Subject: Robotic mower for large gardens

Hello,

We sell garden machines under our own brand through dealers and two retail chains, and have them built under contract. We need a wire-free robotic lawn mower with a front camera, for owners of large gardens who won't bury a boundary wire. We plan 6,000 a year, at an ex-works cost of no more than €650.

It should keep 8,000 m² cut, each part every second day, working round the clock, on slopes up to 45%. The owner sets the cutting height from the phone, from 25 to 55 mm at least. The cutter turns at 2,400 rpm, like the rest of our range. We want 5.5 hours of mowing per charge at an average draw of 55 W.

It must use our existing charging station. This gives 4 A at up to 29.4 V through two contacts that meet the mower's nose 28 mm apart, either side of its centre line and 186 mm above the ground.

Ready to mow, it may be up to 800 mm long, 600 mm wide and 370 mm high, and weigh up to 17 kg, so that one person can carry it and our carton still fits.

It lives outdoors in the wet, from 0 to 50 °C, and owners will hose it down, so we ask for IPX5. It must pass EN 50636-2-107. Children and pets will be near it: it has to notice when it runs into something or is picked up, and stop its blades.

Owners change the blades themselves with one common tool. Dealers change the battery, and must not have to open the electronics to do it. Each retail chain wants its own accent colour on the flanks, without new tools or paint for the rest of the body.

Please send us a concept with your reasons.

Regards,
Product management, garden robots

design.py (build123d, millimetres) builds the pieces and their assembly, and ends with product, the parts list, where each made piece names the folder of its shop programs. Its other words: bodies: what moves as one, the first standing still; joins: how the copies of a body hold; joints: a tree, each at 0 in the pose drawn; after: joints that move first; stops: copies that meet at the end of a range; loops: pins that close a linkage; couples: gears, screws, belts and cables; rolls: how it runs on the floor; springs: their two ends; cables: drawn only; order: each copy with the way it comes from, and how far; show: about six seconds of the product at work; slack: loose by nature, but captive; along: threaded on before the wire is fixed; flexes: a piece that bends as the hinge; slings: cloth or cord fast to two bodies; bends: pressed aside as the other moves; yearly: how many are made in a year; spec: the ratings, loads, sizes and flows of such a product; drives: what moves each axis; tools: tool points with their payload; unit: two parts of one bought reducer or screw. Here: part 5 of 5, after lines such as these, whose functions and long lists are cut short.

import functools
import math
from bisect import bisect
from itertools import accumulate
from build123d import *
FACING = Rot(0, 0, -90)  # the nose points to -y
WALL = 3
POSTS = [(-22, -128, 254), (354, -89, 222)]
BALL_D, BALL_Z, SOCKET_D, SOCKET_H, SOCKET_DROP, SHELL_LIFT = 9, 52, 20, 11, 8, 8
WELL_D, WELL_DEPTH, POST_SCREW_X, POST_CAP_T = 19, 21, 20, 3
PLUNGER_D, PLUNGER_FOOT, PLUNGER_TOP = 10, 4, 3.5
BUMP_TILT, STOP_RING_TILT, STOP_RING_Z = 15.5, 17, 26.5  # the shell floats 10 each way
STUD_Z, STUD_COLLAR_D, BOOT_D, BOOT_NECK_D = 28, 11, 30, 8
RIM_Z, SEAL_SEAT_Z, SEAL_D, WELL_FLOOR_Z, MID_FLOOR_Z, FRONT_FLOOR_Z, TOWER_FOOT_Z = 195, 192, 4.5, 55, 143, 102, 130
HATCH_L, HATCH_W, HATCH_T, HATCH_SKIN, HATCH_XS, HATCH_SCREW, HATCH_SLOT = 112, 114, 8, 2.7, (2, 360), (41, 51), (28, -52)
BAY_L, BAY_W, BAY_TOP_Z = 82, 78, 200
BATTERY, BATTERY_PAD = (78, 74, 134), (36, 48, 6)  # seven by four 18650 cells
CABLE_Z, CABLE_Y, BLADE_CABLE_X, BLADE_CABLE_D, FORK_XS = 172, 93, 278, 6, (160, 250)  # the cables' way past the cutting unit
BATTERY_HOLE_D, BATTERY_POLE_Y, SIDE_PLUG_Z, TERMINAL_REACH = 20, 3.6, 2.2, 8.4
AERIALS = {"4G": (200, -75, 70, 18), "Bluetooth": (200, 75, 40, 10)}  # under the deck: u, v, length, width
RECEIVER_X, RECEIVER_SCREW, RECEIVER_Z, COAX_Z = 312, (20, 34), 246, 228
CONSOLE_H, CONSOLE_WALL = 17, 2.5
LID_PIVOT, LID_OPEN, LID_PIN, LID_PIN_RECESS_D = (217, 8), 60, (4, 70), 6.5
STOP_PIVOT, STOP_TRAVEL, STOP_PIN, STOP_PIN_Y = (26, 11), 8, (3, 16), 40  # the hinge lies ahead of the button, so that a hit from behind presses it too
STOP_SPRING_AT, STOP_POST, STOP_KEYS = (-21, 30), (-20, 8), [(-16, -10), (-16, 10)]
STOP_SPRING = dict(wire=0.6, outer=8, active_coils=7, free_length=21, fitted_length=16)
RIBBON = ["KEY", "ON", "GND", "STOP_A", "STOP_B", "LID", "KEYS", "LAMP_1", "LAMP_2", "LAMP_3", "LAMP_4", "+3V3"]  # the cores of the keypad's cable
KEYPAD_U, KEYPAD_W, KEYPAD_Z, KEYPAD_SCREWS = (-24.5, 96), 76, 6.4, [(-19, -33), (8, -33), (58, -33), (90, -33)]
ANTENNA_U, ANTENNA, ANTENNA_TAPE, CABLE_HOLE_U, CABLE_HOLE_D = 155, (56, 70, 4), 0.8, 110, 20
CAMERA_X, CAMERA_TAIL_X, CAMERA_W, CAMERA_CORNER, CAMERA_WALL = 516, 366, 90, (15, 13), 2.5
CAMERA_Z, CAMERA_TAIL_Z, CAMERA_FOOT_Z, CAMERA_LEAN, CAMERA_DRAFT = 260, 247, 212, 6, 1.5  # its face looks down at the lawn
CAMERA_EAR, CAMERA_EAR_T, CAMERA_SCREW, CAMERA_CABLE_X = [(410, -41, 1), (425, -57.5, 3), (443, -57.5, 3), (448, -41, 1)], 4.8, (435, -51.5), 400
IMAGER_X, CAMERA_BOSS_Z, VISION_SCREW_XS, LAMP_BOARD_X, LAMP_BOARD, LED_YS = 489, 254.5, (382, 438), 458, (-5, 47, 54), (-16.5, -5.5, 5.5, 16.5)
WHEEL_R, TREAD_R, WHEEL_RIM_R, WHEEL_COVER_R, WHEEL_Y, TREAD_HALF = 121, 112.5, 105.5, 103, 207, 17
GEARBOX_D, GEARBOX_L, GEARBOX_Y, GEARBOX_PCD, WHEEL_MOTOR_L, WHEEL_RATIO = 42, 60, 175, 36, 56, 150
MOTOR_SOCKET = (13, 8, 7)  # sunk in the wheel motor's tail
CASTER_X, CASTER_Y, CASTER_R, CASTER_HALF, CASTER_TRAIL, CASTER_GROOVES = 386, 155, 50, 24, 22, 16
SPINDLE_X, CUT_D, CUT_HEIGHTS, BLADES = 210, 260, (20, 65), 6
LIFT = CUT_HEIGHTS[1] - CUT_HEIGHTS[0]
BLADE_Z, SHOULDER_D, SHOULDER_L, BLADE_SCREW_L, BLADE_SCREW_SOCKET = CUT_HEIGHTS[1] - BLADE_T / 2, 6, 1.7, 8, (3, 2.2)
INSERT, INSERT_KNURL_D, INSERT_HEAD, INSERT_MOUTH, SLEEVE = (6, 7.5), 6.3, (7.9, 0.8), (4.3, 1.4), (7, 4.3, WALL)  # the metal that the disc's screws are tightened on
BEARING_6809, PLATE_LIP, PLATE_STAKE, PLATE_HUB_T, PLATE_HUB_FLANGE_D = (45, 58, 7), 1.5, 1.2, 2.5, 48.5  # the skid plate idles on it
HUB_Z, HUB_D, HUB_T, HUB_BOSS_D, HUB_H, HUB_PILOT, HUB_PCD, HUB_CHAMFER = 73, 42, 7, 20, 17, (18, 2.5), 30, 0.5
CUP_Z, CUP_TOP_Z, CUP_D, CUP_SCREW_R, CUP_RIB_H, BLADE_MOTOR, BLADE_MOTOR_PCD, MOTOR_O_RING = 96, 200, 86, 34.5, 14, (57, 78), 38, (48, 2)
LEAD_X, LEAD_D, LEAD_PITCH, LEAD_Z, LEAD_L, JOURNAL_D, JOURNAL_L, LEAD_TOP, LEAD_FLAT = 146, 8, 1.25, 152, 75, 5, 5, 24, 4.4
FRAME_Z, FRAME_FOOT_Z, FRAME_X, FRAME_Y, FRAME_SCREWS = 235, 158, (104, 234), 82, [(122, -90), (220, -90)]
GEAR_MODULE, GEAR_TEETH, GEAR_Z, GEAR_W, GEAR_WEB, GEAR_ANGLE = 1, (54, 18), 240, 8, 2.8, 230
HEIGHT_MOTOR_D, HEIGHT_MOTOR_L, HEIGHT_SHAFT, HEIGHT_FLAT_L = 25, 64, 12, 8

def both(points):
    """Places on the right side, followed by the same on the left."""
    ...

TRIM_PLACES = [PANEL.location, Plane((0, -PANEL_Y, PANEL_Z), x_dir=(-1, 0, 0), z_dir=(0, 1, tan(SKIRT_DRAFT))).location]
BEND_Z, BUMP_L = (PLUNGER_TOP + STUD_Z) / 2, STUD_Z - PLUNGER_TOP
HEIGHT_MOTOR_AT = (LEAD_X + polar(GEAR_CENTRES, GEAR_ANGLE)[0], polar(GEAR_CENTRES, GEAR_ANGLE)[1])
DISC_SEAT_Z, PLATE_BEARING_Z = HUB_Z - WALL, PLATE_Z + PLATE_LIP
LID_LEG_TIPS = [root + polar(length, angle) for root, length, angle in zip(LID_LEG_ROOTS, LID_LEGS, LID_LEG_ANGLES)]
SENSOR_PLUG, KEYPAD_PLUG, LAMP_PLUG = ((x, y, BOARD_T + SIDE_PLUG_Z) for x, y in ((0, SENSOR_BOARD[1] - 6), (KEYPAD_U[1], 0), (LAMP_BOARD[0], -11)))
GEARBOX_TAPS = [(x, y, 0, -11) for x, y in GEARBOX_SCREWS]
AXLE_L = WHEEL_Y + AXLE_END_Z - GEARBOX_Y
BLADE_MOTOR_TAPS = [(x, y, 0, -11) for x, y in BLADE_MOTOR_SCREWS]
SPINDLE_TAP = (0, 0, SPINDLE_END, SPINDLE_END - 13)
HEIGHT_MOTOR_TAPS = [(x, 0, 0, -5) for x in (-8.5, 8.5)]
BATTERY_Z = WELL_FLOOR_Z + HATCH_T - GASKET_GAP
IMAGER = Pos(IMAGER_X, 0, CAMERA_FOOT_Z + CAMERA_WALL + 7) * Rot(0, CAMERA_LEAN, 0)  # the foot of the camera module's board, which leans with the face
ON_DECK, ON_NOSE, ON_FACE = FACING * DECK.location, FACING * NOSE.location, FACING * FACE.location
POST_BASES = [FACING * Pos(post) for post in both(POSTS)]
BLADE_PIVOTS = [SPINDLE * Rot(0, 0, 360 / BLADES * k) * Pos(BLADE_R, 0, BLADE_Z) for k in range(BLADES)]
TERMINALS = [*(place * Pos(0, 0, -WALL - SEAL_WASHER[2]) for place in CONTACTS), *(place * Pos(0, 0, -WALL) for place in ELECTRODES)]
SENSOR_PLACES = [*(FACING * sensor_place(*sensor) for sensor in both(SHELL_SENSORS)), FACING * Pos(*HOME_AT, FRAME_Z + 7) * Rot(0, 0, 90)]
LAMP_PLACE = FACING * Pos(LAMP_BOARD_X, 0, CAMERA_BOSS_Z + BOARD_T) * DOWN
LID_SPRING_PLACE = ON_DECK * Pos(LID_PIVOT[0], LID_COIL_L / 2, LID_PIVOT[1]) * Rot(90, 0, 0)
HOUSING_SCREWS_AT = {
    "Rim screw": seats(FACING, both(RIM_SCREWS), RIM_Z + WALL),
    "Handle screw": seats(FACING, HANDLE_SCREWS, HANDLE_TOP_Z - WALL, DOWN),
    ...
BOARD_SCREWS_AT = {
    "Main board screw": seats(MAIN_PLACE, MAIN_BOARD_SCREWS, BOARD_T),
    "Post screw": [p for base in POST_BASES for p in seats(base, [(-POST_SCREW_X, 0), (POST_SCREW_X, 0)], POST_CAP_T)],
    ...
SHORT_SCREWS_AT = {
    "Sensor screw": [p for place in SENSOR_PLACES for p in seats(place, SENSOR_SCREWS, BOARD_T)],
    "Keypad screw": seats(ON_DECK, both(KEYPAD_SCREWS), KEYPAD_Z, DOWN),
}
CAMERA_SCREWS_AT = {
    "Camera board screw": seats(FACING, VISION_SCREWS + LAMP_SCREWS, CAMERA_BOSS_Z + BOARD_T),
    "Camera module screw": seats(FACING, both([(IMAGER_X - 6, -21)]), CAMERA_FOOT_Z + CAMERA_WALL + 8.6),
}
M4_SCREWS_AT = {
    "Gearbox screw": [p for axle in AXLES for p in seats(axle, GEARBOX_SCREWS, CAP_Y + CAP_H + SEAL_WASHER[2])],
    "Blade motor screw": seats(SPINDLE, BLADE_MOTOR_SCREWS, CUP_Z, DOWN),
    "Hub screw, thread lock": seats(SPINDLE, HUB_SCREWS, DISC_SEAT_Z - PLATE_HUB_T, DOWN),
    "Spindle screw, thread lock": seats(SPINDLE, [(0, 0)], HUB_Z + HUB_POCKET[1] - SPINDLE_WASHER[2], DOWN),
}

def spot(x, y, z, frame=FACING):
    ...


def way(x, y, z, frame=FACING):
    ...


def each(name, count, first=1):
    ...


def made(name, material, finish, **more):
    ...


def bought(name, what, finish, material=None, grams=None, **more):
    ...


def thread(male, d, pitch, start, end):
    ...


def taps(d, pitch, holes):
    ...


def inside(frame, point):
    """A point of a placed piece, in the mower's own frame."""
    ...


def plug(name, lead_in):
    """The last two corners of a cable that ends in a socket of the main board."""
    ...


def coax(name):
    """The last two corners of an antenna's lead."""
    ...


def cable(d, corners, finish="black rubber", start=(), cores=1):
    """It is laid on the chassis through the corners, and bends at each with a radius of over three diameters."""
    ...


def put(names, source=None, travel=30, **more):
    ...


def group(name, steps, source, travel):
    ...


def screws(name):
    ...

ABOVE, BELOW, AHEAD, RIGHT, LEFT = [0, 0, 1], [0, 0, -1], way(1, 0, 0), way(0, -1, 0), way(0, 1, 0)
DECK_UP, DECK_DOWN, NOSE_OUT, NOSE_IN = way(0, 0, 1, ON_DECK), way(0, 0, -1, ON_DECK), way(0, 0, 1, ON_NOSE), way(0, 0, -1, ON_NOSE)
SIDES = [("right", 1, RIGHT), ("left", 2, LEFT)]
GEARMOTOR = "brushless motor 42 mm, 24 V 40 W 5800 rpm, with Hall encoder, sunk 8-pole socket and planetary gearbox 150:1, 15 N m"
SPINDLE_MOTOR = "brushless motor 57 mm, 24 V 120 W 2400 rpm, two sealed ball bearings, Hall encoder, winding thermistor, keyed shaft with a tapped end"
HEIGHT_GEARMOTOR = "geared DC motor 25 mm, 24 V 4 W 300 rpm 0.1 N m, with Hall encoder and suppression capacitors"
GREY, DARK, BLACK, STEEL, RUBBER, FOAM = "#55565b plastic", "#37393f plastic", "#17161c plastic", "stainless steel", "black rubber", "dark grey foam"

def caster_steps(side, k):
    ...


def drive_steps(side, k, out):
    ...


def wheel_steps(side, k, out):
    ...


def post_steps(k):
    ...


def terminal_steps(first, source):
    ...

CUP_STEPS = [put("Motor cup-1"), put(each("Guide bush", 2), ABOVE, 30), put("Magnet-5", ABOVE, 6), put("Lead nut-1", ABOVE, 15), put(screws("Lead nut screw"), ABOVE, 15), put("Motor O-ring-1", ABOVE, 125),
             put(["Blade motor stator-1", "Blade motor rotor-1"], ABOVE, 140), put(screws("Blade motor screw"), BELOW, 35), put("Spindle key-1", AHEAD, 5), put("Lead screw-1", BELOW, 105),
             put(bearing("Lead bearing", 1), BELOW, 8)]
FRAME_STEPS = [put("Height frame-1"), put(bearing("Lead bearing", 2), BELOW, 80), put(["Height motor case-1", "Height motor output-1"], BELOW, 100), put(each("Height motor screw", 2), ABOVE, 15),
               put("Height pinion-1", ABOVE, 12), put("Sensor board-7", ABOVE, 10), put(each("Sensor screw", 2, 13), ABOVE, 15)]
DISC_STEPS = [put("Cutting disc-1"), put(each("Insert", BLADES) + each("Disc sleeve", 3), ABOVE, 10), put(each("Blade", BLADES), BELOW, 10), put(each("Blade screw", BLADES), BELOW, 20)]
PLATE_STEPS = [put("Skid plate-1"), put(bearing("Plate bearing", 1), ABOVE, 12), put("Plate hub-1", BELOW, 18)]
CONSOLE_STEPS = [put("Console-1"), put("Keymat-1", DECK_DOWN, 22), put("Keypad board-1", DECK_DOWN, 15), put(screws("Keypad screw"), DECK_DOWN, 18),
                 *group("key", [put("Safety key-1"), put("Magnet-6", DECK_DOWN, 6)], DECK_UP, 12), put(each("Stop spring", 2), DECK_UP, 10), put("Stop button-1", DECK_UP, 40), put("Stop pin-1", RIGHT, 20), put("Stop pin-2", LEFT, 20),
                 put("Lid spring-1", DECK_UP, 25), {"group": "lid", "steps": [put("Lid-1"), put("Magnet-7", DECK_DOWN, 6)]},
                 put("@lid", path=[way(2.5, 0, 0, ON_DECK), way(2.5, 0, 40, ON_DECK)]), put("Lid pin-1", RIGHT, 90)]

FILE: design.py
CAMERA_STEPS = [put("Camera case-1"), put("Camera module-1", ABOVE, 55), put(screws("Camera module screw"), ABOVE, 50), put(["Camera window-1", "Lamp lens-1"], way(0, 0, 1, ON_FACE), 12), put("Light pipe-1", AHEAD, 12),
                put(["Vision computer-1", "Lamp board-1"], ABOVE, 20), put(screws("Camera board screw"), ABOVE, 18), put("Camera gasket-1", ABOVE, 8), put("Camera cover-1", ABOVE, 15), put(screws("Cover screw"), ABOVE, 20)]
TOP_STEPS = [put("Upper chassis-1"), *(step for k in range(1, 5) for step in post_steps(k)), put(each("Sensor board", 6), BELOW, 55), put(each("Sensor screw", 12), BELOW, 55), put("Receiver-1", BELOW, 60),
             put(screws("Receiver screw"), BELOW, 65), put([f"{kind} aerial-1" for kind in AERIALS], BELOW, 85), put("Vent-1", ABOVE, 12), put(each("Terminal seal", 2, 3), ABOVE, 8), put(each("Rain electrode", 2), ABOVE, 18), *terminal_steps(3, BELOW),
             put(["Antenna tape-1", "Console gasket-1"], DECK_UP, 10), put("Antenna-1", DECK_UP, 10), *group("console", CONSOLE_STEPS, DECK_UP, 20), put(screws("Console screw"), DECK_DOWN, 110),
             put("Cable bush-1", ABOVE, 35), *group("camera", CAMERA_STEPS, ABOVE, 60), put(screws("Camera screw"), ABOVE, 25)]
SHELL_STEPS = [put("Skirt-1"), *(step for k, (side, place) in enumerate(zip(("Right", "Left"), TRIM_PLACES)) for step in
                                 (put(f"{side} trim-1", way(0, 0, 1, FACING * place), 70), put(each("Trim screw", 3, 3 * k + 1), way(0, 0, -1, FACING * place), 20))),
               *group("hood", [put("Hood-1"), put(each("Ball socket", 4) + each("Bump magnet", 2), BELOW, 140), put(each("Socket retainer", 4), BELOW, 130), put(screws("Retainer screw"), BELOW, 140)], ABOVE, 110),
               put(screws("Hood screw"), BELOW, 225), put("Bumper-1", BELOW, 60), put(screws("Bumper screw"), BELOW, 55),
               put("Apron-1", BELOW, 190), put(screws("Apron screw"), BELOW, 190)]

MOTOR_TAIL_Y, BLADE_MOTOR_TOP = GEARBOX_Y - GEARBOX_L - WHEEL_MOTOR_L + 4 + MOTOR_SOCKET[1] / 2, CUP_Z + WALL + BLADE_MOTOR[1]
SENSOR_LEADS = [[inside(place, (0, SENSOR_PLUG[1] + out, SENSOR_PLUG[2])) for out in (0, 14)] for place in SENSOR_PLACES]
TERMINAL_LEADS = [[inside(place, (0, -TERMINAL_REACH, -out)) for out in (11, 20)] for place in TERMINALS]
BLADE_LOOP = [["cutting unit", spot(SPINDLE_X + 12, 8, z), [0, 0, 1]] for z in (BLADE_MOTOR_TOP, CUP_TOP_Z + 12)]
BUMP_LOOP, LIFT_LOOP = [(60, -64, 254), (160, -64, 254), (160, -85, 254)], [(70, -93, 237), (185, -91, 244), (185, -86, 264.5), (160, -80, 262)]

# Supply rails, all on the main board:
#   25.2 V (29.4 V full), 15 A fuse   from the battery, by an XT60 plug; charged at 4 A from the nose contacts, through a 6.3 A fuse, a diode and a switch that the controller opens when the pack is full, cold or hot
#   motor rail, 25.2 V, 10 A          through a transistor behind a latch. Either stop switch, the open lid or a broken cable clears the latch; only with all three closed can the controller set it again
#   system rail, 25.2 V, 1 A          through a second transistor: the ON key starts it, the controller holds it, and the safety key's reed contact lies in series with both. Off, the mower draws nothing
#   12 V, 0.5 A                       step-down converter, for the gate drives; it stays on after a stop, so that the bridges can brake
#   5 V, 3 A                          step-down converter, for the vision computer with camera and lamp, the receiver and the motors' Hall encoders
#   3.3 V, 0.3 A                      regulator, for the controller, the latch, the motion sensor, the keypad and the Hall elements
# Wheel motors (1.7 A, 5 A peak) and blade motor (6 A, 12 A peak, on high-current terminals): a three-phase bridge each on the motor rail; one cable each for phases and encoder, and the blade motor's thermistor
# Height motor (0.2 A, limited to 0.24 A): an H-bridge on the motor rail; one cable for motor and encoder; its home switch is the seventh sensor board
# Bump: two sensor boards under magnets of the hood. Lift: one under the plunger of each post. Tilt, and a quick lift by the handle: the motion sensor; a slow one can pass it unnoticed, and the handle has no sensor yet. Rain: two electrodes
# Stop button (two switches), lid and safety key (a reed contact each), keys and four lamps: the keypad board
# The leads that come down from the upper chassis have a loop, so that it can be held 100 over the tub while they are plugged in
CABLES = [
    *(cable(3.4, [(HATCH_XS[0], y, BATTERY_Z + BATTERY[2] - 9), (HATCH_XS[0], y, plug("battery", 18)[0][2]), *((x, y, z) for x, _, z in plug("battery", 18))], finish)
      for y, finish in ((BATTERY_POLE_Y, "red rubber"), (-BATTERY_POLE_Y, RUBBER))),
    cable(2.2, [(HATCH_XS[0] - 4.5, 0, BAY_TOP_Z + 14), (HATCH_XS[0] - 4.5, 0, plug("thermistor", 14)[0][2]), *plug("thermistor", 14)], "grey rubber", cores=2),
    *(cable(2.6, [*TERMINAL_LEADS[k], *((x, 4 - 4 * k - CABLE_Y, z) for x, z in ((300, CABLE_Z), (84 + 4 * k, CABLE_Z), (84 + 4 * k, 249))), *((x + 4 * k - 2, y, z) for x, y, z in plug("charger", 13.5))], finish)
      for k, finish in enumerate((RUBBER, "red rubber"))),
    *(cable(5.5, [(0, y * MOTOR_TAIL_Y, WHEEL_R + GEARBOX_D / 2 - MOTOR_SOCKET[2]), (0, y * MOTOR_TAIL_Y, 170), (*plug(f"{side} wheel", 20)[0][:2], 190), *plug(f"{side} wheel", 20)], cores=8) for side, y in (("right", -1), ("left", 1))),

    cable(BLADE_CABLE_D, [(BLADE_CABLE_X, 22, 196), (BLADE_CABLE_X, 22, CABLE_Z), (BLADE_CABLE_X, CABLE_Y, CABLE_Z), (92, CABLE_Y, CABLE_Z), *plug("blade", 21)], start=BLADE_LOOP, cores=10),
    cable(4, [(*HEIGHT_MOTOR_AT, FRAME_Z - WALL - HEIGHT_MOTOR_L), (*HEIGHT_MOTOR_AT, 151), (88, HEIGHT_MOTOR_AT[1], 151), (88, HEIGHT_MOTOR_AT[1], 246), *plug("height", 14.5)], cores=6),
    *(cable(3, [*SENSOR_LEADS[k - 1], *((x, side * y, z) for x, y, z in loop), *plug(f"shell {k}", high)], "grey rubber", cores=3)
      for k, side, loop, high in ((1, 1, BUMP_LOOP, 24), (6, -1, BUMP_LOOP, 24), (3, 1, LIFT_LOOP, 30), (4, -1, LIFT_LOOP, 30))),
    *(cable(3, [SENSOR_LEADS[k - 1][0], (285, *SENSOR_LEADS[k - 1][0][1:]), (245, y, 246), *plug(f"shell {k}", 13)], "grey rubber", cores=3) for k, y in ((2, -72), (5, 75))),
    cable(3, [*SENSOR_LEADS[6], *plug("home", 15)], "grey rubber", cores=3),
    cable(1.2, [*(inside(ON_DECK, (u, 0, w)) for u, w in ((KEYPAD_PLUG[0], KEYPAD_Z + KEYPAD_PLUG[2]), (CABLE_HOLE_U - 3, KEYPAD_Z + KEYPAD_PLUG[2]), (CABLE_HOLE_U - 3, -14))), (-25, -20, 272), (-25, -20, 256), *plug("keypad", 25)],
          "grey rubber", cores=len(RIBBON)),  # a ribbon
    *(cable(1.8, [*TERMINAL_LEADS[2 + k], (-32 - 3 * k, 66 + 3 * k, 268), (-32 - 3 * k, -62 - 3 * k, 268), *((x + 2 * k - 1, y, z + 3 * k * (z > 240)) for x, y, z in plug("rain", 28))], "blue rubber") for k in range(2)),
    cable(4, [(RECEIVER_X - 24, 0, RECEIVER_Z - 4.6), (270, 0, RECEIVER_Z - 4.6), (245, -28, 254), *plug("receiver", 22)], cores=4),
    cable(2, [*(inside(ON_DECK, (u, 3, w)) for u, w in ((ANTENNA_U - 22.5, 4.5), (CABLE_HOLE_U + 4, 4.5), (CABLE_HOLE_U + 4, -12))), (278, 10, 250), (278, 10, COAX_Z), *coax("satellites")], cores=2),
    *(cable(1.4, [*(inside(ON_DECK, (u + length / 2 + out, v, -WALL - 1.5)) for out in (-3, 8)), (276, 0.55 * v, 246), (278, 0.55 * v, COAX_Z), *coax(kind)], cores=2) for kind, (u, v, length, _) in AERIALS.items()),
    cable(5, [(CAMERA_CABLE_X, 0, CAMERA_TAIL_Z + CAMERA_WALL), (CAMERA_CABLE_X, 0, 208), (368, -54, 208), (300, -54, 208), (262, -52, 256), *plug("camera", 27)], cores=6),
    cable(0.8, [(CAMERA_CABLE_X, 0, CAMERA_TAIL_Z + CAMERA_WALL), (CAMERA_CABLE_X, 0, CAMERA_BOSS_Z - 2.1), (CAMERA_CABLE_X - 8, 0, CAMERA_BOSS_Z - 2.1)], cores=6),  # its cores, side by side
    cable(0.6, [*(tuple((IMAGER * Pos(x, 0, 19)).position) for x in (0, -13)), (470, 0, CAMERA_BOSS_Z - 2.4), (VISION_SCREW_XS[1] + 3.5, 0, CAMERA_BOSS_Z - 2.4)], "#c8862a plastic", cores=22),
    *(cable(1, [(x, y + side, z), (VISION_SCREW_XS[1] + 3.5, y + side, z)], finish) for x, y, z in [inside(LAMP_PLACE, LAMP_PLUG)] for side, finish in ((0.6, "red rubber"), (-0.6, RUBBER))),
]

product = {
    "name": "Wire-free robotic lawn mower",
    "yearly": 6000,
    "pieces": {
        **made("Hood", "ASA", "#3d3f46 plastic"), **made("Skirt", "ASA", GREY), **made("Bumper", "PC-ABS", BLACK), **made("Apron", "ASA", "#45444a plastic"),
        **made("Right trim", "ASA", "#ffb80c plastic"), **made("Left trim", "ASA", "#ffb80c plastic"), **made("Ball socket", "rubber EPDM", RUBBER), **made("Socket retainer", "stainless steel 304", STEEL),
        **made("Tub", "PP-GF30", "#282c38 plastic"), **made("Upper chassis", "PC-ABS", DARK), **made("Hatch", "PP-GF30", "#282c38 plastic"), **made("Hatch gasket", "foam", FOAM),
        **made("Handle", "PP-GF30", "#282c38 plastic"), **made("Board carrier", "PC-ABS V0", BLACK), **made("Charging port", "PA6-GF30 V0", "#282c38 plastic"),
        **made("Charging contact", "phosphor bronze", "nickel", flexible=True),
        **made("Post cap", "PA6-GF30", BLACK), **made("Plunger", "aluminium 6061-T6", "anodised aluminium"), **made("Lift spring", "stainless steel 304", STEEL), **made("Ball stud", "stainless steel 303", STEEL),
        **made("Post boot", "rubber EPDM", RUBBER),
        **made("Wheel rim", "PP-GF30", BLACK), **made("Wheel tread", "TPE", "#232228 plastic"), **made("Wheel cover", "ASA", "#2a2830 plastic"), **made("Motor cap", "PA6-GF30", DARK),
        **made("Wheel hub", "sintered stainless steel", STEEL), **made("Cap gasket", "foam", FOAM), **made("Nut plate", "mild steel S235", "zinc steel"),
        **made("Caster rod", "stainless steel 304", STEEL), **made("Caster wheel", "PP", "#1d2029 plastic"), **made("Caster wheel side", "PP", "#1d2029 plastic"), **made("Bearing spacer", "stainless steel 304", STEEL),
        **made("Motor cup", "PA6-GF30", BLACK), **made("Guard", "PP", BLACK), **made("Bellows", "rubber EPDM", RUBBER), **made("Hub", "aluminium 6061-T6", "anodised aluminium"),
        **made("Cutting disc", "PA6-GF30", BLACK), **made("Skid plate", "PP-GF30", "#3a383e plastic", set=True), **made("Plate hub", "aluminium 6061-T6", "#2b2a30 paint"), **made("Blade", "stainless steel 420", STEEL),
        **made("Blade screw", "stainless steel 304", STEEL, threads=[thread(True, 4, 0.7, (0, 0, SHOULDER_L), (0, 0, SHOULDER_L + BLADE_SCREW_L))]),
        **made("Height frame", "PA6-GF30", BLACK), **made("Lead screw", "stainless steel 303", STEEL), **made("Height gear", "acetal (POM)", "white plastic"),
        **made("Height pinion", "PA6", BLACK),
        **made("Console", "PC-ABS", BLACK), **made("Console gasket", "foam", FOAM), **made("Keymat", "silicone", "white rubber"), **made("Safety key", "ASA", "#e8231e plastic"),
        **made("Lid", "PC", "#1c1b22 plastic"), **made("Lid spring", "stainless steel 304", STEEL), **made("Stop button", "ASA", "#e8231e plastic"), **made("Stop spring", "stainless steel 304", STEEL),
        **made("Camera case", "aluminium A380", "#26262b paint"), **made("Camera cover", "aluminium A380", "#26262b paint"), **made("Camera gasket", "foam", FOAM), **made("Lamp lens", "PC", "white plastic"),
        **{name: piece for kind in ("Main", "Keypad", "Sensor", "Lamp") for name, piece in made(f"{kind} board", "FR4", "green").items()},

        **bought("Gearbox ring", GEARMOTOR, "steel", "steel C45", 260, threads=taps(4, 0.7, GEARBOX_TAPS)),
        **bought("Gearbox output", GEARMOTOR, "steel", "steel C45", 190, threads=taps(6, 1, [(0, 0, AXLE_L, AXLE_L - 15)])),
        **bought("Gearbox sun", GEARMOTOR, "steel", "steel C45", 5), **bought("Wheel motor stator", GEARMOTOR, "zinc steel", "steel DC01", 290), **bought("Wheel motor rotor", GEARMOTOR, "steel", "steel C45", 100),
        **bought("Blade motor stator", SPINDLE_MOTOR, "aluminium", "aluminium 6061-T6", 620, threads=taps(4, 0.7, BLADE_MOTOR_TAPS)), **bought("Blade motor rotor", SPINDLE_MOTOR, "steel", "stainless steel 420", 280, threads=taps(4, 0.7, [SPINDLE_TAP])),
        **bought("Height motor case", HEIGHT_GEARMOTOR, "zinc steel", "steel DC01", 75, threads=taps(3, 0.5, HEIGHT_MOTOR_TAPS)), **bought("Height motor output", HEIGHT_GEARMOTOR, "steel", "steel C45", 25),
        **bought("Battery", "lithium-ion battery pack 25.2 V 14 Ah 353 Wh, with protection board and thermistor", "#2f6fc0 plastic", "ABS", 1400),
        **bought("Battery socket", "battery blade socket, 4 poles, 30 A, keyed", BLACK, "PA6-GF30 V0", 14), **bought("Battery pad", "self-adhesive foam pad 36 x 48 x 6", FOAM, "foam", 1),
        **bought("Receiver", "RTK satellite receiver, 4G modem and Bluetooth module, 5 V 2 W", "green", "FR4", 35), **bought("Antenna", "four-band satellite patch antenna on a ground plane", "#c9b79a plastic", "ceramic", 70),
        **{name: piece for kind, (_, _, length, width) in AERIALS.items() for name, piece in bought(f"{kind} aerial", f"self-adhesive {kind} antenna {length} x {width} with coax lead", BLACK, "FR4", 3).items()},
        **bought("Vision computer", "vision computer module 5 V 3 W, with thermal pad", "green", "FR4", 32), **bought("Camera module", "colour global-shutter camera module with lens and daylight sensor, 3.3 V 0.5 W", BLACK, "ABS", 18),
        **bought("Camera window", "toughened glass window 50 x 28 x 2", "clear", "glass", 7), **bought("Cable bush", "rubber cable grommet 5 x 12 x 18, moulded on its lead", RUBBER, "rubber EPDM", 4),
        **bought("Antenna tape", "double-sided foam tape 56 x 70 x 0.8", FOAM, "foam", 2), **bought("Light pipe", "frosted panel light pipe 3 x 7, head 5 mm", "#77777c plastic", "PC", 0.1),
        **bought("Vent", "snap-in membrane vent 12 mm", BLACK, "PA6", 2), **bought("Rim seal", "closed-cell EPDM foam cord 4.5 mm, joined to a ring", FOAM, "foam", 12),
        **bought("Axle seal", "shaft seal 12 x 21 x 4 NBR", RUBBER, "rubber NBR", 2), **bought("Post O-ring", "ORING 19x1.5", RUBBER, "rubber EPDM"), **bought("Motor O-ring", "ORING 48x2", RUBBER, "rubber EPDM"),
        **{name: piece for kind in ("Gearbox screw", "Cap screw", "Terminal") for name, piece in bought(f"{kind} seal", "bonded sealing washer M4, stainless and NBR, self-centring", STEEL, "stainless steel 304", 0.3).items()},
        **bought("Bump spring", "coil spring 1.8 x 10.6 x 24.5, pitch 1.85, right hand, ground ends, stainless", STEEL, "stainless spring steel 301", 7.3),
        **bought("Magnet", "MAGNET 6x3", "nickel"),
        **bought("Bump magnet", "MAGNET 10x5", "nickel"), **bought("Lid pin", "hinge pin 4 x 70 with a knurled end, stainless", STEEL, "stainless steel 304", 7),
        **bought("Stop pin", "grooved pin ISO 8741 3 x 16, stainless", STEEL, "stainless steel 304", 0.9),
        **bought("Guide bush", "polymer plain bush ISO 3547 8 x 10 x 20, bore E10 when pressed in", "grey plastic", "PA6-GF30", 1), **bought("Guide rod", "ground shaft 8 h8 x 80, stainless", STEEL, "stainless steel 304", 31),
        **bought("Insert", f"headed, knurled brass press-in insert M4, 8.3 long, {INSERT_KNURL_D} over the knurl, counterbored, with a locking patch", "brass", "brass C360", 1.4, threads=taps(4, 0.7, [(0, 0, INSERT_MOUTH[1], INSERT[1] + INSERT_HEAD[1])])),
        **bought("Disc sleeve", "compression limiter 4.3 x 7 x 3, stainless", STEEL, "stainless steel 304", 0.6), **bought("Spindle key", "parallel key DIN 6885 A 2 x 2 x 10, stainless", STEEL, "stainless steel 304", 0.3),
        **bought("Spindle washer", "large washer ISO 7093 M4, stainless", STEEL, "stainless steel 304", 0.8), **bought("Wheel washer", "extra large washer ISO 7094 M6, stainless", STEEL, "stainless steel 304", 5.4),
        **{name: piece for ring_, grams in (("outer", 25), ("inner", 15)) for name, piece in bought(f"Plate bearing 2RS {ring_}", "ball bearing 6809 2RS, 45 x 58 x 7, stainless", STEEL, "stainless steel 420", grams).items()},
        **bought("Lead nut", "flanged lead screw nut M8, brass", "brass", "brass C360", 18, threads=taps(LEAD_D, LEAD_PITCH, [(0, 0, 6, -9)])),
        **bought("Cuff clamp", "ear clamp 103 mm, stainless", STEEL, "stainless steel 304", 8), **bought("Cup clamp", "ear clamp 89 mm, stainless", STEEL, "stainless steel 304", 7),
        **bought("Ring terminal", "crimp ring terminal M4, angled, 1.5 mm2", "tin", "copper", 1), **bought("Cross pin", "spring pin ISO 8752 2.5 x 12, stainless", STEEL, "stainless steel 304", 0.3),
        **{f"{name} bearing 2RS {ring_}": {"bought": f"BEARING {size}", "finish": STEEL, "material": "stainless steel 420"}
           for name, size in (("Axle", 6801), ("Stem", 608), ("Caster", 608), ("Lead", 625)) for ring_ in ("outer", "inner")},
        # Each screw that turns into metal has a patch of thread lock, which also seals the threads of the terminals
        **{name: {"bought": size, "finish": STEEL, "material": "stainless steel 304"} for names, size in (
            (HOUSING_SCREWS_AT, "TAPPING 3.9x13"), (["Hatch screw"], "TAPPING 3.9x16"), (BOARD_SCREWS_AT, "TAPPING 2.9x9.5"), (SHORT_SCREWS_AT, "TAPPING 2.9x8"), (CAMERA_SCREWS_AT, "TAPPING 2.9x6.5"),
            ([*M4_SCREWS_AT, "Rain electrode"], "ISO7380 M4x12"), (["Contact screw"], "ISO7380 M4x16"),
            (["Cap screw"], "ISO7380 M4x35"), (["Wheel screw, thread lock"], "ISO4762 M6x16"), (["Height motor screw"], "ISO7045 M3x6"),
            (["Terminal nut"], "ISO10511 M4"), (["Caster nut"], "ISO7040 M8"), (["Gear clip"], "DIN6799 4"), (["Wave washer"], "DIN137 M4")) for name in names},
    },
    "bodies": {
        "chassis": ["Tub-1"],
        **{f"{side} wheel": [f"{part}-{k}" for part in ("Gearbox output", "Axle bearing 2RS inner", "Wheel hub", "Wheel rim", "Wheel tread", "Wheel cover", "Wheel washer", "Wheel screw, thread lock")] for side, k, _ in SIDES},
        **{f"{side} rotor": [f"Wheel motor rotor-{k}", f"Gearbox sun-{k}"] for side, k, _ in SIDES},
        **{f"{side} caster": [f"Caster rod-{k}", *(c for part in ("Cross pin", "Stem bearing 2RS inner", "Caster bearing 2RS inner", "Bearing spacer", "Caster nut") for c in each(part, 2, 2 * k - 1))] for side, k, _ in SIDES},
        **{f"{side} caster wheel": [f"Caster wheel-{k}", f"Caster wheel side-{k}", *each("Caster bearing 2RS outer", 2, 2 * k - 1), *each("Caster screw", 3, 3 * k - 2)] for side, k, _ in SIDES},
        "cutting unit": ["Motor cup-1", "Guard-1", "Motor O-ring-1", "Blade motor stator-1", "Lead nut-1", "Magnet-5", "Cup clamp-1", *each("Guide bush", 2), *screws("Guard screw"), *screws("Blade motor screw"), *screws("Lead nut screw")],
        "disc": ["Blade motor rotor-1", "Hub-1", "Spindle key-1", "Spindle washer-1", "Cutting disc-1", "Plate hub-1", "Plate bearing 2RS inner-1", *each("Disc sleeve", 3), *each("Insert", BLADES), *each("Blade screw", BLADES),
                 *screws("Hub screw, thread lock"), *screws("Spindle screw, thread lock")],
        "skid plate": ["Skid plate-1", "Plate bearing 2RS outer-1"],
        **{f"blade {k}": [f"Blade-{k}"] for k in range(1, BLADES + 1)},
        "lead screw": ["Lead screw-1", "Height gear-1", "Gear clip-1", *each("Lead bearing 2RS inner", 2)],
        "pinion": ["Height motor output-1", "Height pinion-1"],
        "plungers": each("Plunger", 4) + each("Magnet", 4),
        **{f"stud {k}": [f"Ball stud-{k}", f"Bump spring-{k}"] for k in range(1, 5)},
        "shell": ["Skirt-1", "Hood-1", "Bumper-1", "Apron-1", "Right trim-1", "Left trim-1", *each("Ball socket", 4), *each("Socket retainer", 4), *each("Bump magnet", 2),
                  *(c for part in ("Hood", "Retainer", "Bumper", "Apron", "Trim") for c in screws(f"{part} screw"))],
        "lid": ["Lid-1", "Magnet-7"],
        "stop button": ["Stop button-1"],
    },
    # The axle bearings slide onto their shafts with retaining compound, so that no press force goes through a gearbox
    "joins": [
        *(join for _, k, _ in SIDES for join in ([f"Wheel tread-{k}", f"Wheel rim-{k}", "overmould"], [f"Wheel cover-{k}", f"Wheel rim-{k}", "snap"], [f"Wheel hub-{k}", f"Wheel rim-{k}", "press"], [f"Axle bearing 2RS outer-{k}", f"Motor cap-{k}", "press"],
                                                 [f"Axle bearing 2RS inner-{k}", f"Gearbox output-{k}", "glue"], [f"Axle seal-{k}", f"Motor cap-{k}", "press"], [f"Guide bush-{k}", "Motor cup-1", "press"],
                                                 [f"Caster bearing 2RS outer-{2 * k - 1}", f"Caster wheel-{k}", "press"], [f"Caster bearing 2RS outer-{2 * k}", f"Caster wheel side-{k}", "press"],
                                                 [f"Lead bearing 2RS inner-{k}", "Lead screw-1", "press"])),
        *(join for k in range(1, 5) for join in ([f"Stem bearing 2RS outer-{k}", "Tub-1", "press"], [f"Cross pin-{k}", f"Caster rod-{(k + 1) // 2}", "press"], [f"Magnet-{k}", f"Plunger-{k}", "glue"],
                                                 [f"Ball socket-{k}", "Hood-1", "press"], [f"Post boot-{k}", f"Post cap-{k}", "press"])),
        # Each bump spring is wound onto the grooved spigots of plunger and stud: the groove holds it against a pull, and its own grip on the root against turning
        *([f"Bump spring-{k}", f"{part}-{k}", "press"] for k in range(1, 5) for part in ("Plunger", "Ball stud")),
        *([insert, "Cutting disc-1", "press"] for insert in each("Insert", BLADES) + each("Disc sleeve", 3)),
        ["Skid plate-1", "Plate bearing 2RS outer-1", "stake"], ["Plate bearing 2RS inner-1", "Plate hub-1", "press"], ["Magnet-7", "Lid-1", "glue"], *([f"{kind} aerial-1", "Upper chassis-1", "glue"] for kind in AERIALS),
        ["Lead bearing 2RS outer-1", "Tub-1", "press"], ["Lead bearing 2RS outer-2", "Height frame-1", "press"], ["Height pinion-1", "Height motor output-1", "press"],
        ["Magnet-5", "Motor cup-1", "glue"], ["Magnet-6", "Safety key-1", "glue"], *([magnet, "Hood-1", "glue"] for magnet in each("Bump magnet", 2)), ["Safety key-1", "Console-1", "rests"],
        ["Lid pin-1", "Console-1", "press"], *([p, "Console-1", "press"] for p in each("Stop pin", 2)), ["Vent-1", "Upper chassis-1", "snap"], ["Antenna tape-1", "Upper chassis-1", "glue"], ["Antenna-1", "Antenna tape-1", "glue"], ["Battery pad-1", "Battery-1", "glue"],
        ["Camera window-1", "Camera case-1", "glue"], ["Lamp lens-1", "Camera case-1", "glue"], ["Light pipe-1", "Camera case-1", "glue"],
        ["Cuff clamp-1", "Bellows-1", "clamp"], ["Bellows-1", "Tub-1", "clamp"], ["Cup clamp-1", "Bellows-1", "clamp"], ["Bellows-1", "Motor cup-1", "clamp"],
    ],
    "joints": [
        *(joint for side, k, out in SIDES for y in [(-1, 1)[k - 1]] for joint in (
            {"name": f"{side} wheel", "type": "hinge", "on": "chassis", "moves": f"{side} wheel", "at": spot(0, y * WHEEL_Y, WHEEL_R), "axis": LEFT},
            {"name": f"{side} rotor", "type": "hinge", "on": "chassis", "moves": f"{side} rotor", "at": spot(0, y * (GEARBOX_Y - GEARBOX_L), WHEEL_R), "axis": LEFT},
            {"name": f"{side} caster swivel", "type": "hinge", "on": "chassis", "moves": f"{side} caster", "at": spot(CASTER_X, y * CASTER_Y, TOWER_FOOT_Z + 20), "axis": ABOVE},
            {"name": f"{side} caster wheel", "type": "hinge", "on": f"{side} caster", "moves": f"{side} caster wheel", "at": spot(CASTER_X - CASTER_TRAIL, y * CASTER_Y, CASTER_R), "axis": LEFT})),
        {"name": "cutting height", "type": "slide", "on": "chassis", "moves": "cutting unit", "at": spot(SPINDLE_X, 0, CUP_TOP_Z), "axis": ABOVE, "range": [-LIFT, 0]},
        {"name": "lead screw", "type": "hinge", "on": "chassis", "moves": "lead screw", "at": spot(LEAD_X, 0, LEAD_Z), "axis": ABOVE},
        {"name": "height pinion", "type": "hinge", "on": "chassis", "moves": "pinion", "at": spot(*HEIGHT_MOTOR_AT, GEAR_Z), "axis": ABOVE},
        {"name": "cutting disc", "type": "hinge", "on": "cutting unit", "moves": "disc", "at": spot(SPINDLE_X, 0, CUP_Z + 30), "axis": ABOVE},
        {"name": "skid plate", "type": "hinge", "on": "disc", "moves": "skid plate", "at": spot(SPINDLE_X, 0, PLATE_BEARING_Z + BEARING_6809[2] / 2), "axis": ABOVE},
        *({"name": f"blade {k + 1}", "type": "hinge", "on": "disc", "moves": f"blade {k + 1}", "at": spot(0, 0, 0, pivot), "axis": ABOVE, "slack": True} for k, pivot in enumerate(BLADE_PIVOTS)),
        {"name": "shell lift", "type": "slide", "on": "chassis", "moves": "plungers", "at": spot(*POSTS[1]), "axis": ABOVE, "range": [0, SHELL_LIFT]},
        *({"name": f"post {k}", "type": "hinge", "on": "plungers", "moves": f"stud {k}", "at": spot(0, 0, BEND_Z, base), "axis": LEFT, "range": [-BUMP_TILT, BUMP_TILT], "flexes": f"Bump spring-{k}"}
          for k, base in enumerate(POST_BASES, 1)),
        {"name": "shell float", "type": "hinge", "on": "stud 1", "moves": "shell", "at": spot(0, 0, BALL_Z, POST_BASES[0]), "axis": LEFT, "range": [-BUMP_TILT, BUMP_TILT]},
        {"name": "stop button", "type": "hinge", "on": "chassis", "moves": "stop button", "at": spot(STOP_PIVOT[0], 0, STOP_PIVOT[1], ON_DECK), "axis": RIGHT, "range": [0, STOP_TRAVEL]},
        {"name": "lid", "type": "hinge", "on": "chassis", "moves": "lid", "at": spot(LID_PIVOT[0], 0, LID_PIVOT[1], ON_DECK), "axis": LEFT, "range": [0, LID_OPEN], "after": {"stop button": STOP_TRAVEL}},
    ],
    "loops": [{"between": [f"stud {k}", "shell"], "at": spot(0, 0, BALL_Z, base), "type": "ball"} for k, base in enumerate(POST_BASES[1:], 2)],
    "stops": [
        {"joint": "cutting height", "at": 0, "between": ["Motor cup-1", "Height frame-1"]}, {"joint": "cutting height", "at": -LIFT, "between": ["Motor cup-1", "Tub-1"]},
        {"joint": "shell lift", "at": 0, "between": ["Plunger-1", "Upper chassis-1"]}, {"joint": "shell lift", "at": SHELL_LIFT, "between": ["Plunger-1", "Post cap-1"]},
        {"joint": "post 1", "at": -BUMP_TILT, "between": ["Bumper-1", "Tub-1"]}, {"joint": "post 1", "at": BUMP_TILT, "between": ["Apron-1", "Handle-1"]},
        {"joint": "stop button", "at": 0, "between": ["Stop button-1", "Console-1"]}, {"joint": "stop button", "at": STOP_TRAVEL, "between": ["Stop button-1", "Console-1"]},
        {"joint": "lid", "at": 0, "between": ["Lid-1", "Console-1"]}, {"joint": "lid", "at": LID_OPEN, "between": ["Lid-1", "Upper chassis-1"]},
    ],
    "couples": [
        *({"follows": f"{side} rotor", "drive": f"{side} wheel", "ratio": WHEEL_RATIO, "between": [f"Gearbox sun-{k}", f"Gearbox output-{k}"], "unit": True} for side, k, _ in SIDES),
        {"follows": "lead screw", "drive": "cutting height", "ratio": -360 / LEAD_PITCH, "between": ["Lead screw-1", "Lead nut-1"]},
        {"follows": "height pinion", "drive": "lead screw", "ratio": -GEAR_TEETH[0] / GEAR_TEETH[1], "between": ["Height pinion-1", "Height gear-1"]},
    ],
    "drives": [
        *({"joint": f"{side} wheel", "by": [f"Wheel motor stator-{k}", f"Wheel motor rotor-{k}"], "rated": 5, "peak": 15, "speed": 220} for side, k, _ in SIDES),
        {"joint": "cutting disc", "by": ["Blade motor stator-1", "Blade motor rotor-1"], "rated": 0.45, "peak": 0.95, "speed": 14400},
        {"joint": "cutting height", "by": ["Height motor case-1", "Height motor output-1"], "rated": 150, "peak": 300, "speed": 2},
    ],
    "tools": [{"on": "Cutting disc-1", "at": spot(SPINDLE_X, 0, HUB_Z - WALL), "payload_kg": 0}],
    "rolls": {"along": AHEAD, "wheels": [w for side, k, _ in SIDES for w in ([f"{side} wheel", f"Wheel tread-{k}"], [f"{side} caster wheel", f"Caster wheel-{k}", f"Caster wheel side-{k}"])]},
    "springs": [
        *({"copy": f"Lift spring-{k + 1}", "from": ["chassis", spot(0, 0, 0, base)], "to": ["plungers", spot(0, 0, PLUNGER_FOOT - WELL_DEPTH, base)]} for k, base in enumerate(POST_BASES)),
        *({"copy": f"Bump spring-{k}", "from": ["plungers", spot(0, 0, PLUNGER_TOP, base)], "to": [f"stud {k}", spot(0, 0, STUD_Z, base)]} for k, base in enumerate(POST_BASES, 1)),
        *({"copy": f"Stop spring-{k + 1}", "from": ["chassis", spot(u, v, CONSOLE_H, ON_DECK)], "to": ["stop button", spot(u, v, CONSOLE_H + STOP_SPRING["fitted_length"], ON_DECK)]} for k, (u, v) in enumerate(both([STOP_SPRING_AT]))),
        {"copy": "Lid spring-1", "from": ["chassis", spot(*LID_LEG_TIPS[0], LID_SPRING_PLACE)], "to": ["lid", spot(*LID_LEG_TIPS[1], LID_SPRING_PLACE)]},
    ],
    "bends": [["Keymat-1", "Stop button-1"]],
    # These are pleated rubber sleeves: they fold between two bodies, and the stops act before they are taut
    "slings": [["Bellows-1", "chassis", "cutting unit"], *([f"Post boot-{k}", "chassis", f"stud {k}"] for k in range(1, 5))],
    "cables": CABLES,

    "order": [
        put("Tub-1"), *(step for side, k, _ in SIDES for step in caster_steps(side, k)), *(step for side in SIDES for step in drive_steps(*side)),
        put("Charging port-1", NOSE_OUT, 10), put(each("Charging contact", 2), path=[way(0, 3, 0, ON_NOSE), way(0, 3, 30, ON_NOSE)]), put(each("Contact screw", 2), NOSE_OUT, 40), put(each("Terminal seal", 2), NOSE_IN, 15), *terminal_steps(1, NOSE_IN),
        put(each("Guide rod", 2), ABOVE, 55), *group("cup", CUP_STEPS, ABOVE, 170), *group("frame", FRAME_STEPS, ABOVE, 100), put(screws("Frame screw"), ABOVE, 20),
        put("Height gear-1", ABOVE, 15), put("Gear clip-1", way(-1, 0, 0), 10),
        put("Hatch gasket-2", BELOW, 10), put("Hatch-2", BELOW, 10), put(each("Hatch screw", 4, 5), BELOW, 20),
        *group("bellows", [put("Bellows-1"), put("Cuff clamp-1", ABOVE, 12), put("Cup clamp-1", BELOW, 10)], BELOW, 75),
        put("Hub-1", BELOW, 25), put("Spindle washer-1", BELOW, 12), put(screws("Spindle screw, thread lock"), BELOW, 22), put("Guard-1", BELOW, 45), put(screws("Guard screw"), BELOW, 40),
        *group("disc", DISC_STEPS, BELOW, 25), *group("plate", PLATE_STEPS, BELOW, 20), put(screws("Hub screw, thread lock"), BELOW, 25),
        put("Battery socket-1", ABOVE, 25), put(screws("Socket screw"), ABOVE, 15), put("Board carrier-1", ABOVE, 15), put(screws("Carrier screw"), ABOVE, 20), put("Main board-1", ABOVE, 10), put(screws("Main board screw"), ABOVE, 15),
        put("Rim seal-1", ABOVE, 70), *group("top", TOP_STEPS, ABOVE, 75), put(screws("Rim screw"), ABOVE, 150), put("Handle-1", BELOW, 20), put(screws("Handle screw"), BELOW, 100),
        *group("battery", [put("Battery-1"), put("Battery pad-1", ABOVE, 8)], BELOW, 150), put("Hatch gasket-1", BELOW, 10), put("Hatch-1", BELOW, 10), put(each("Hatch screw", 4), BELOW, 20),
        *(step for side in SIDES for step in wheel_steps(*side)), {"group": "shell", "steps": SHELL_STEPS},
        put("@shell", path=[way(0, 0, 45), way(11, 0, 0), way(0, 0, 245)]),  # the bumper's buffers pass the tub's rim first
    ],
    "show": [
        {"move": {"stop button": STOP_TRAVEL}, "seconds": 0.3}, {"move": {"lid": LID_OPEN}, "seconds": 0.6}, {"move": {"lid": 0}, "seconds": 0.6}, {"move": {"stop button": 0}, "seconds": 0.2}, {"light": True, "seconds": 0.2},
        {"move": {"cutting height": -35, "cutting disc": 1440, "skid plate": -1440}, "seconds": 1.3},
        {"move": {"roll": 700, "cutting disc": 5760, "skid plate": -5760}, "seconds": 2.2, "steady": True},
        {"move": {"post 1": -12, "cutting disc": 6300, "skid plate": -6300}, "seconds": 0.3},
        {"move": {"post 1": 0, "cutting height": 0, "cutting disc": 7200, "skid plate": -7200, "right caster swivel": 35, "left caster swivel": 35}, "seconds": 1.1},
    ],
    "spec": {"size": [542, 713, 332], "grams": 14750, "volts": 25.2, "watts": 55, "run_hours": 5.5, "ip": 45, "use": "outdoor, wet", "celsius": [0, 50], "rpm": 2400},
}
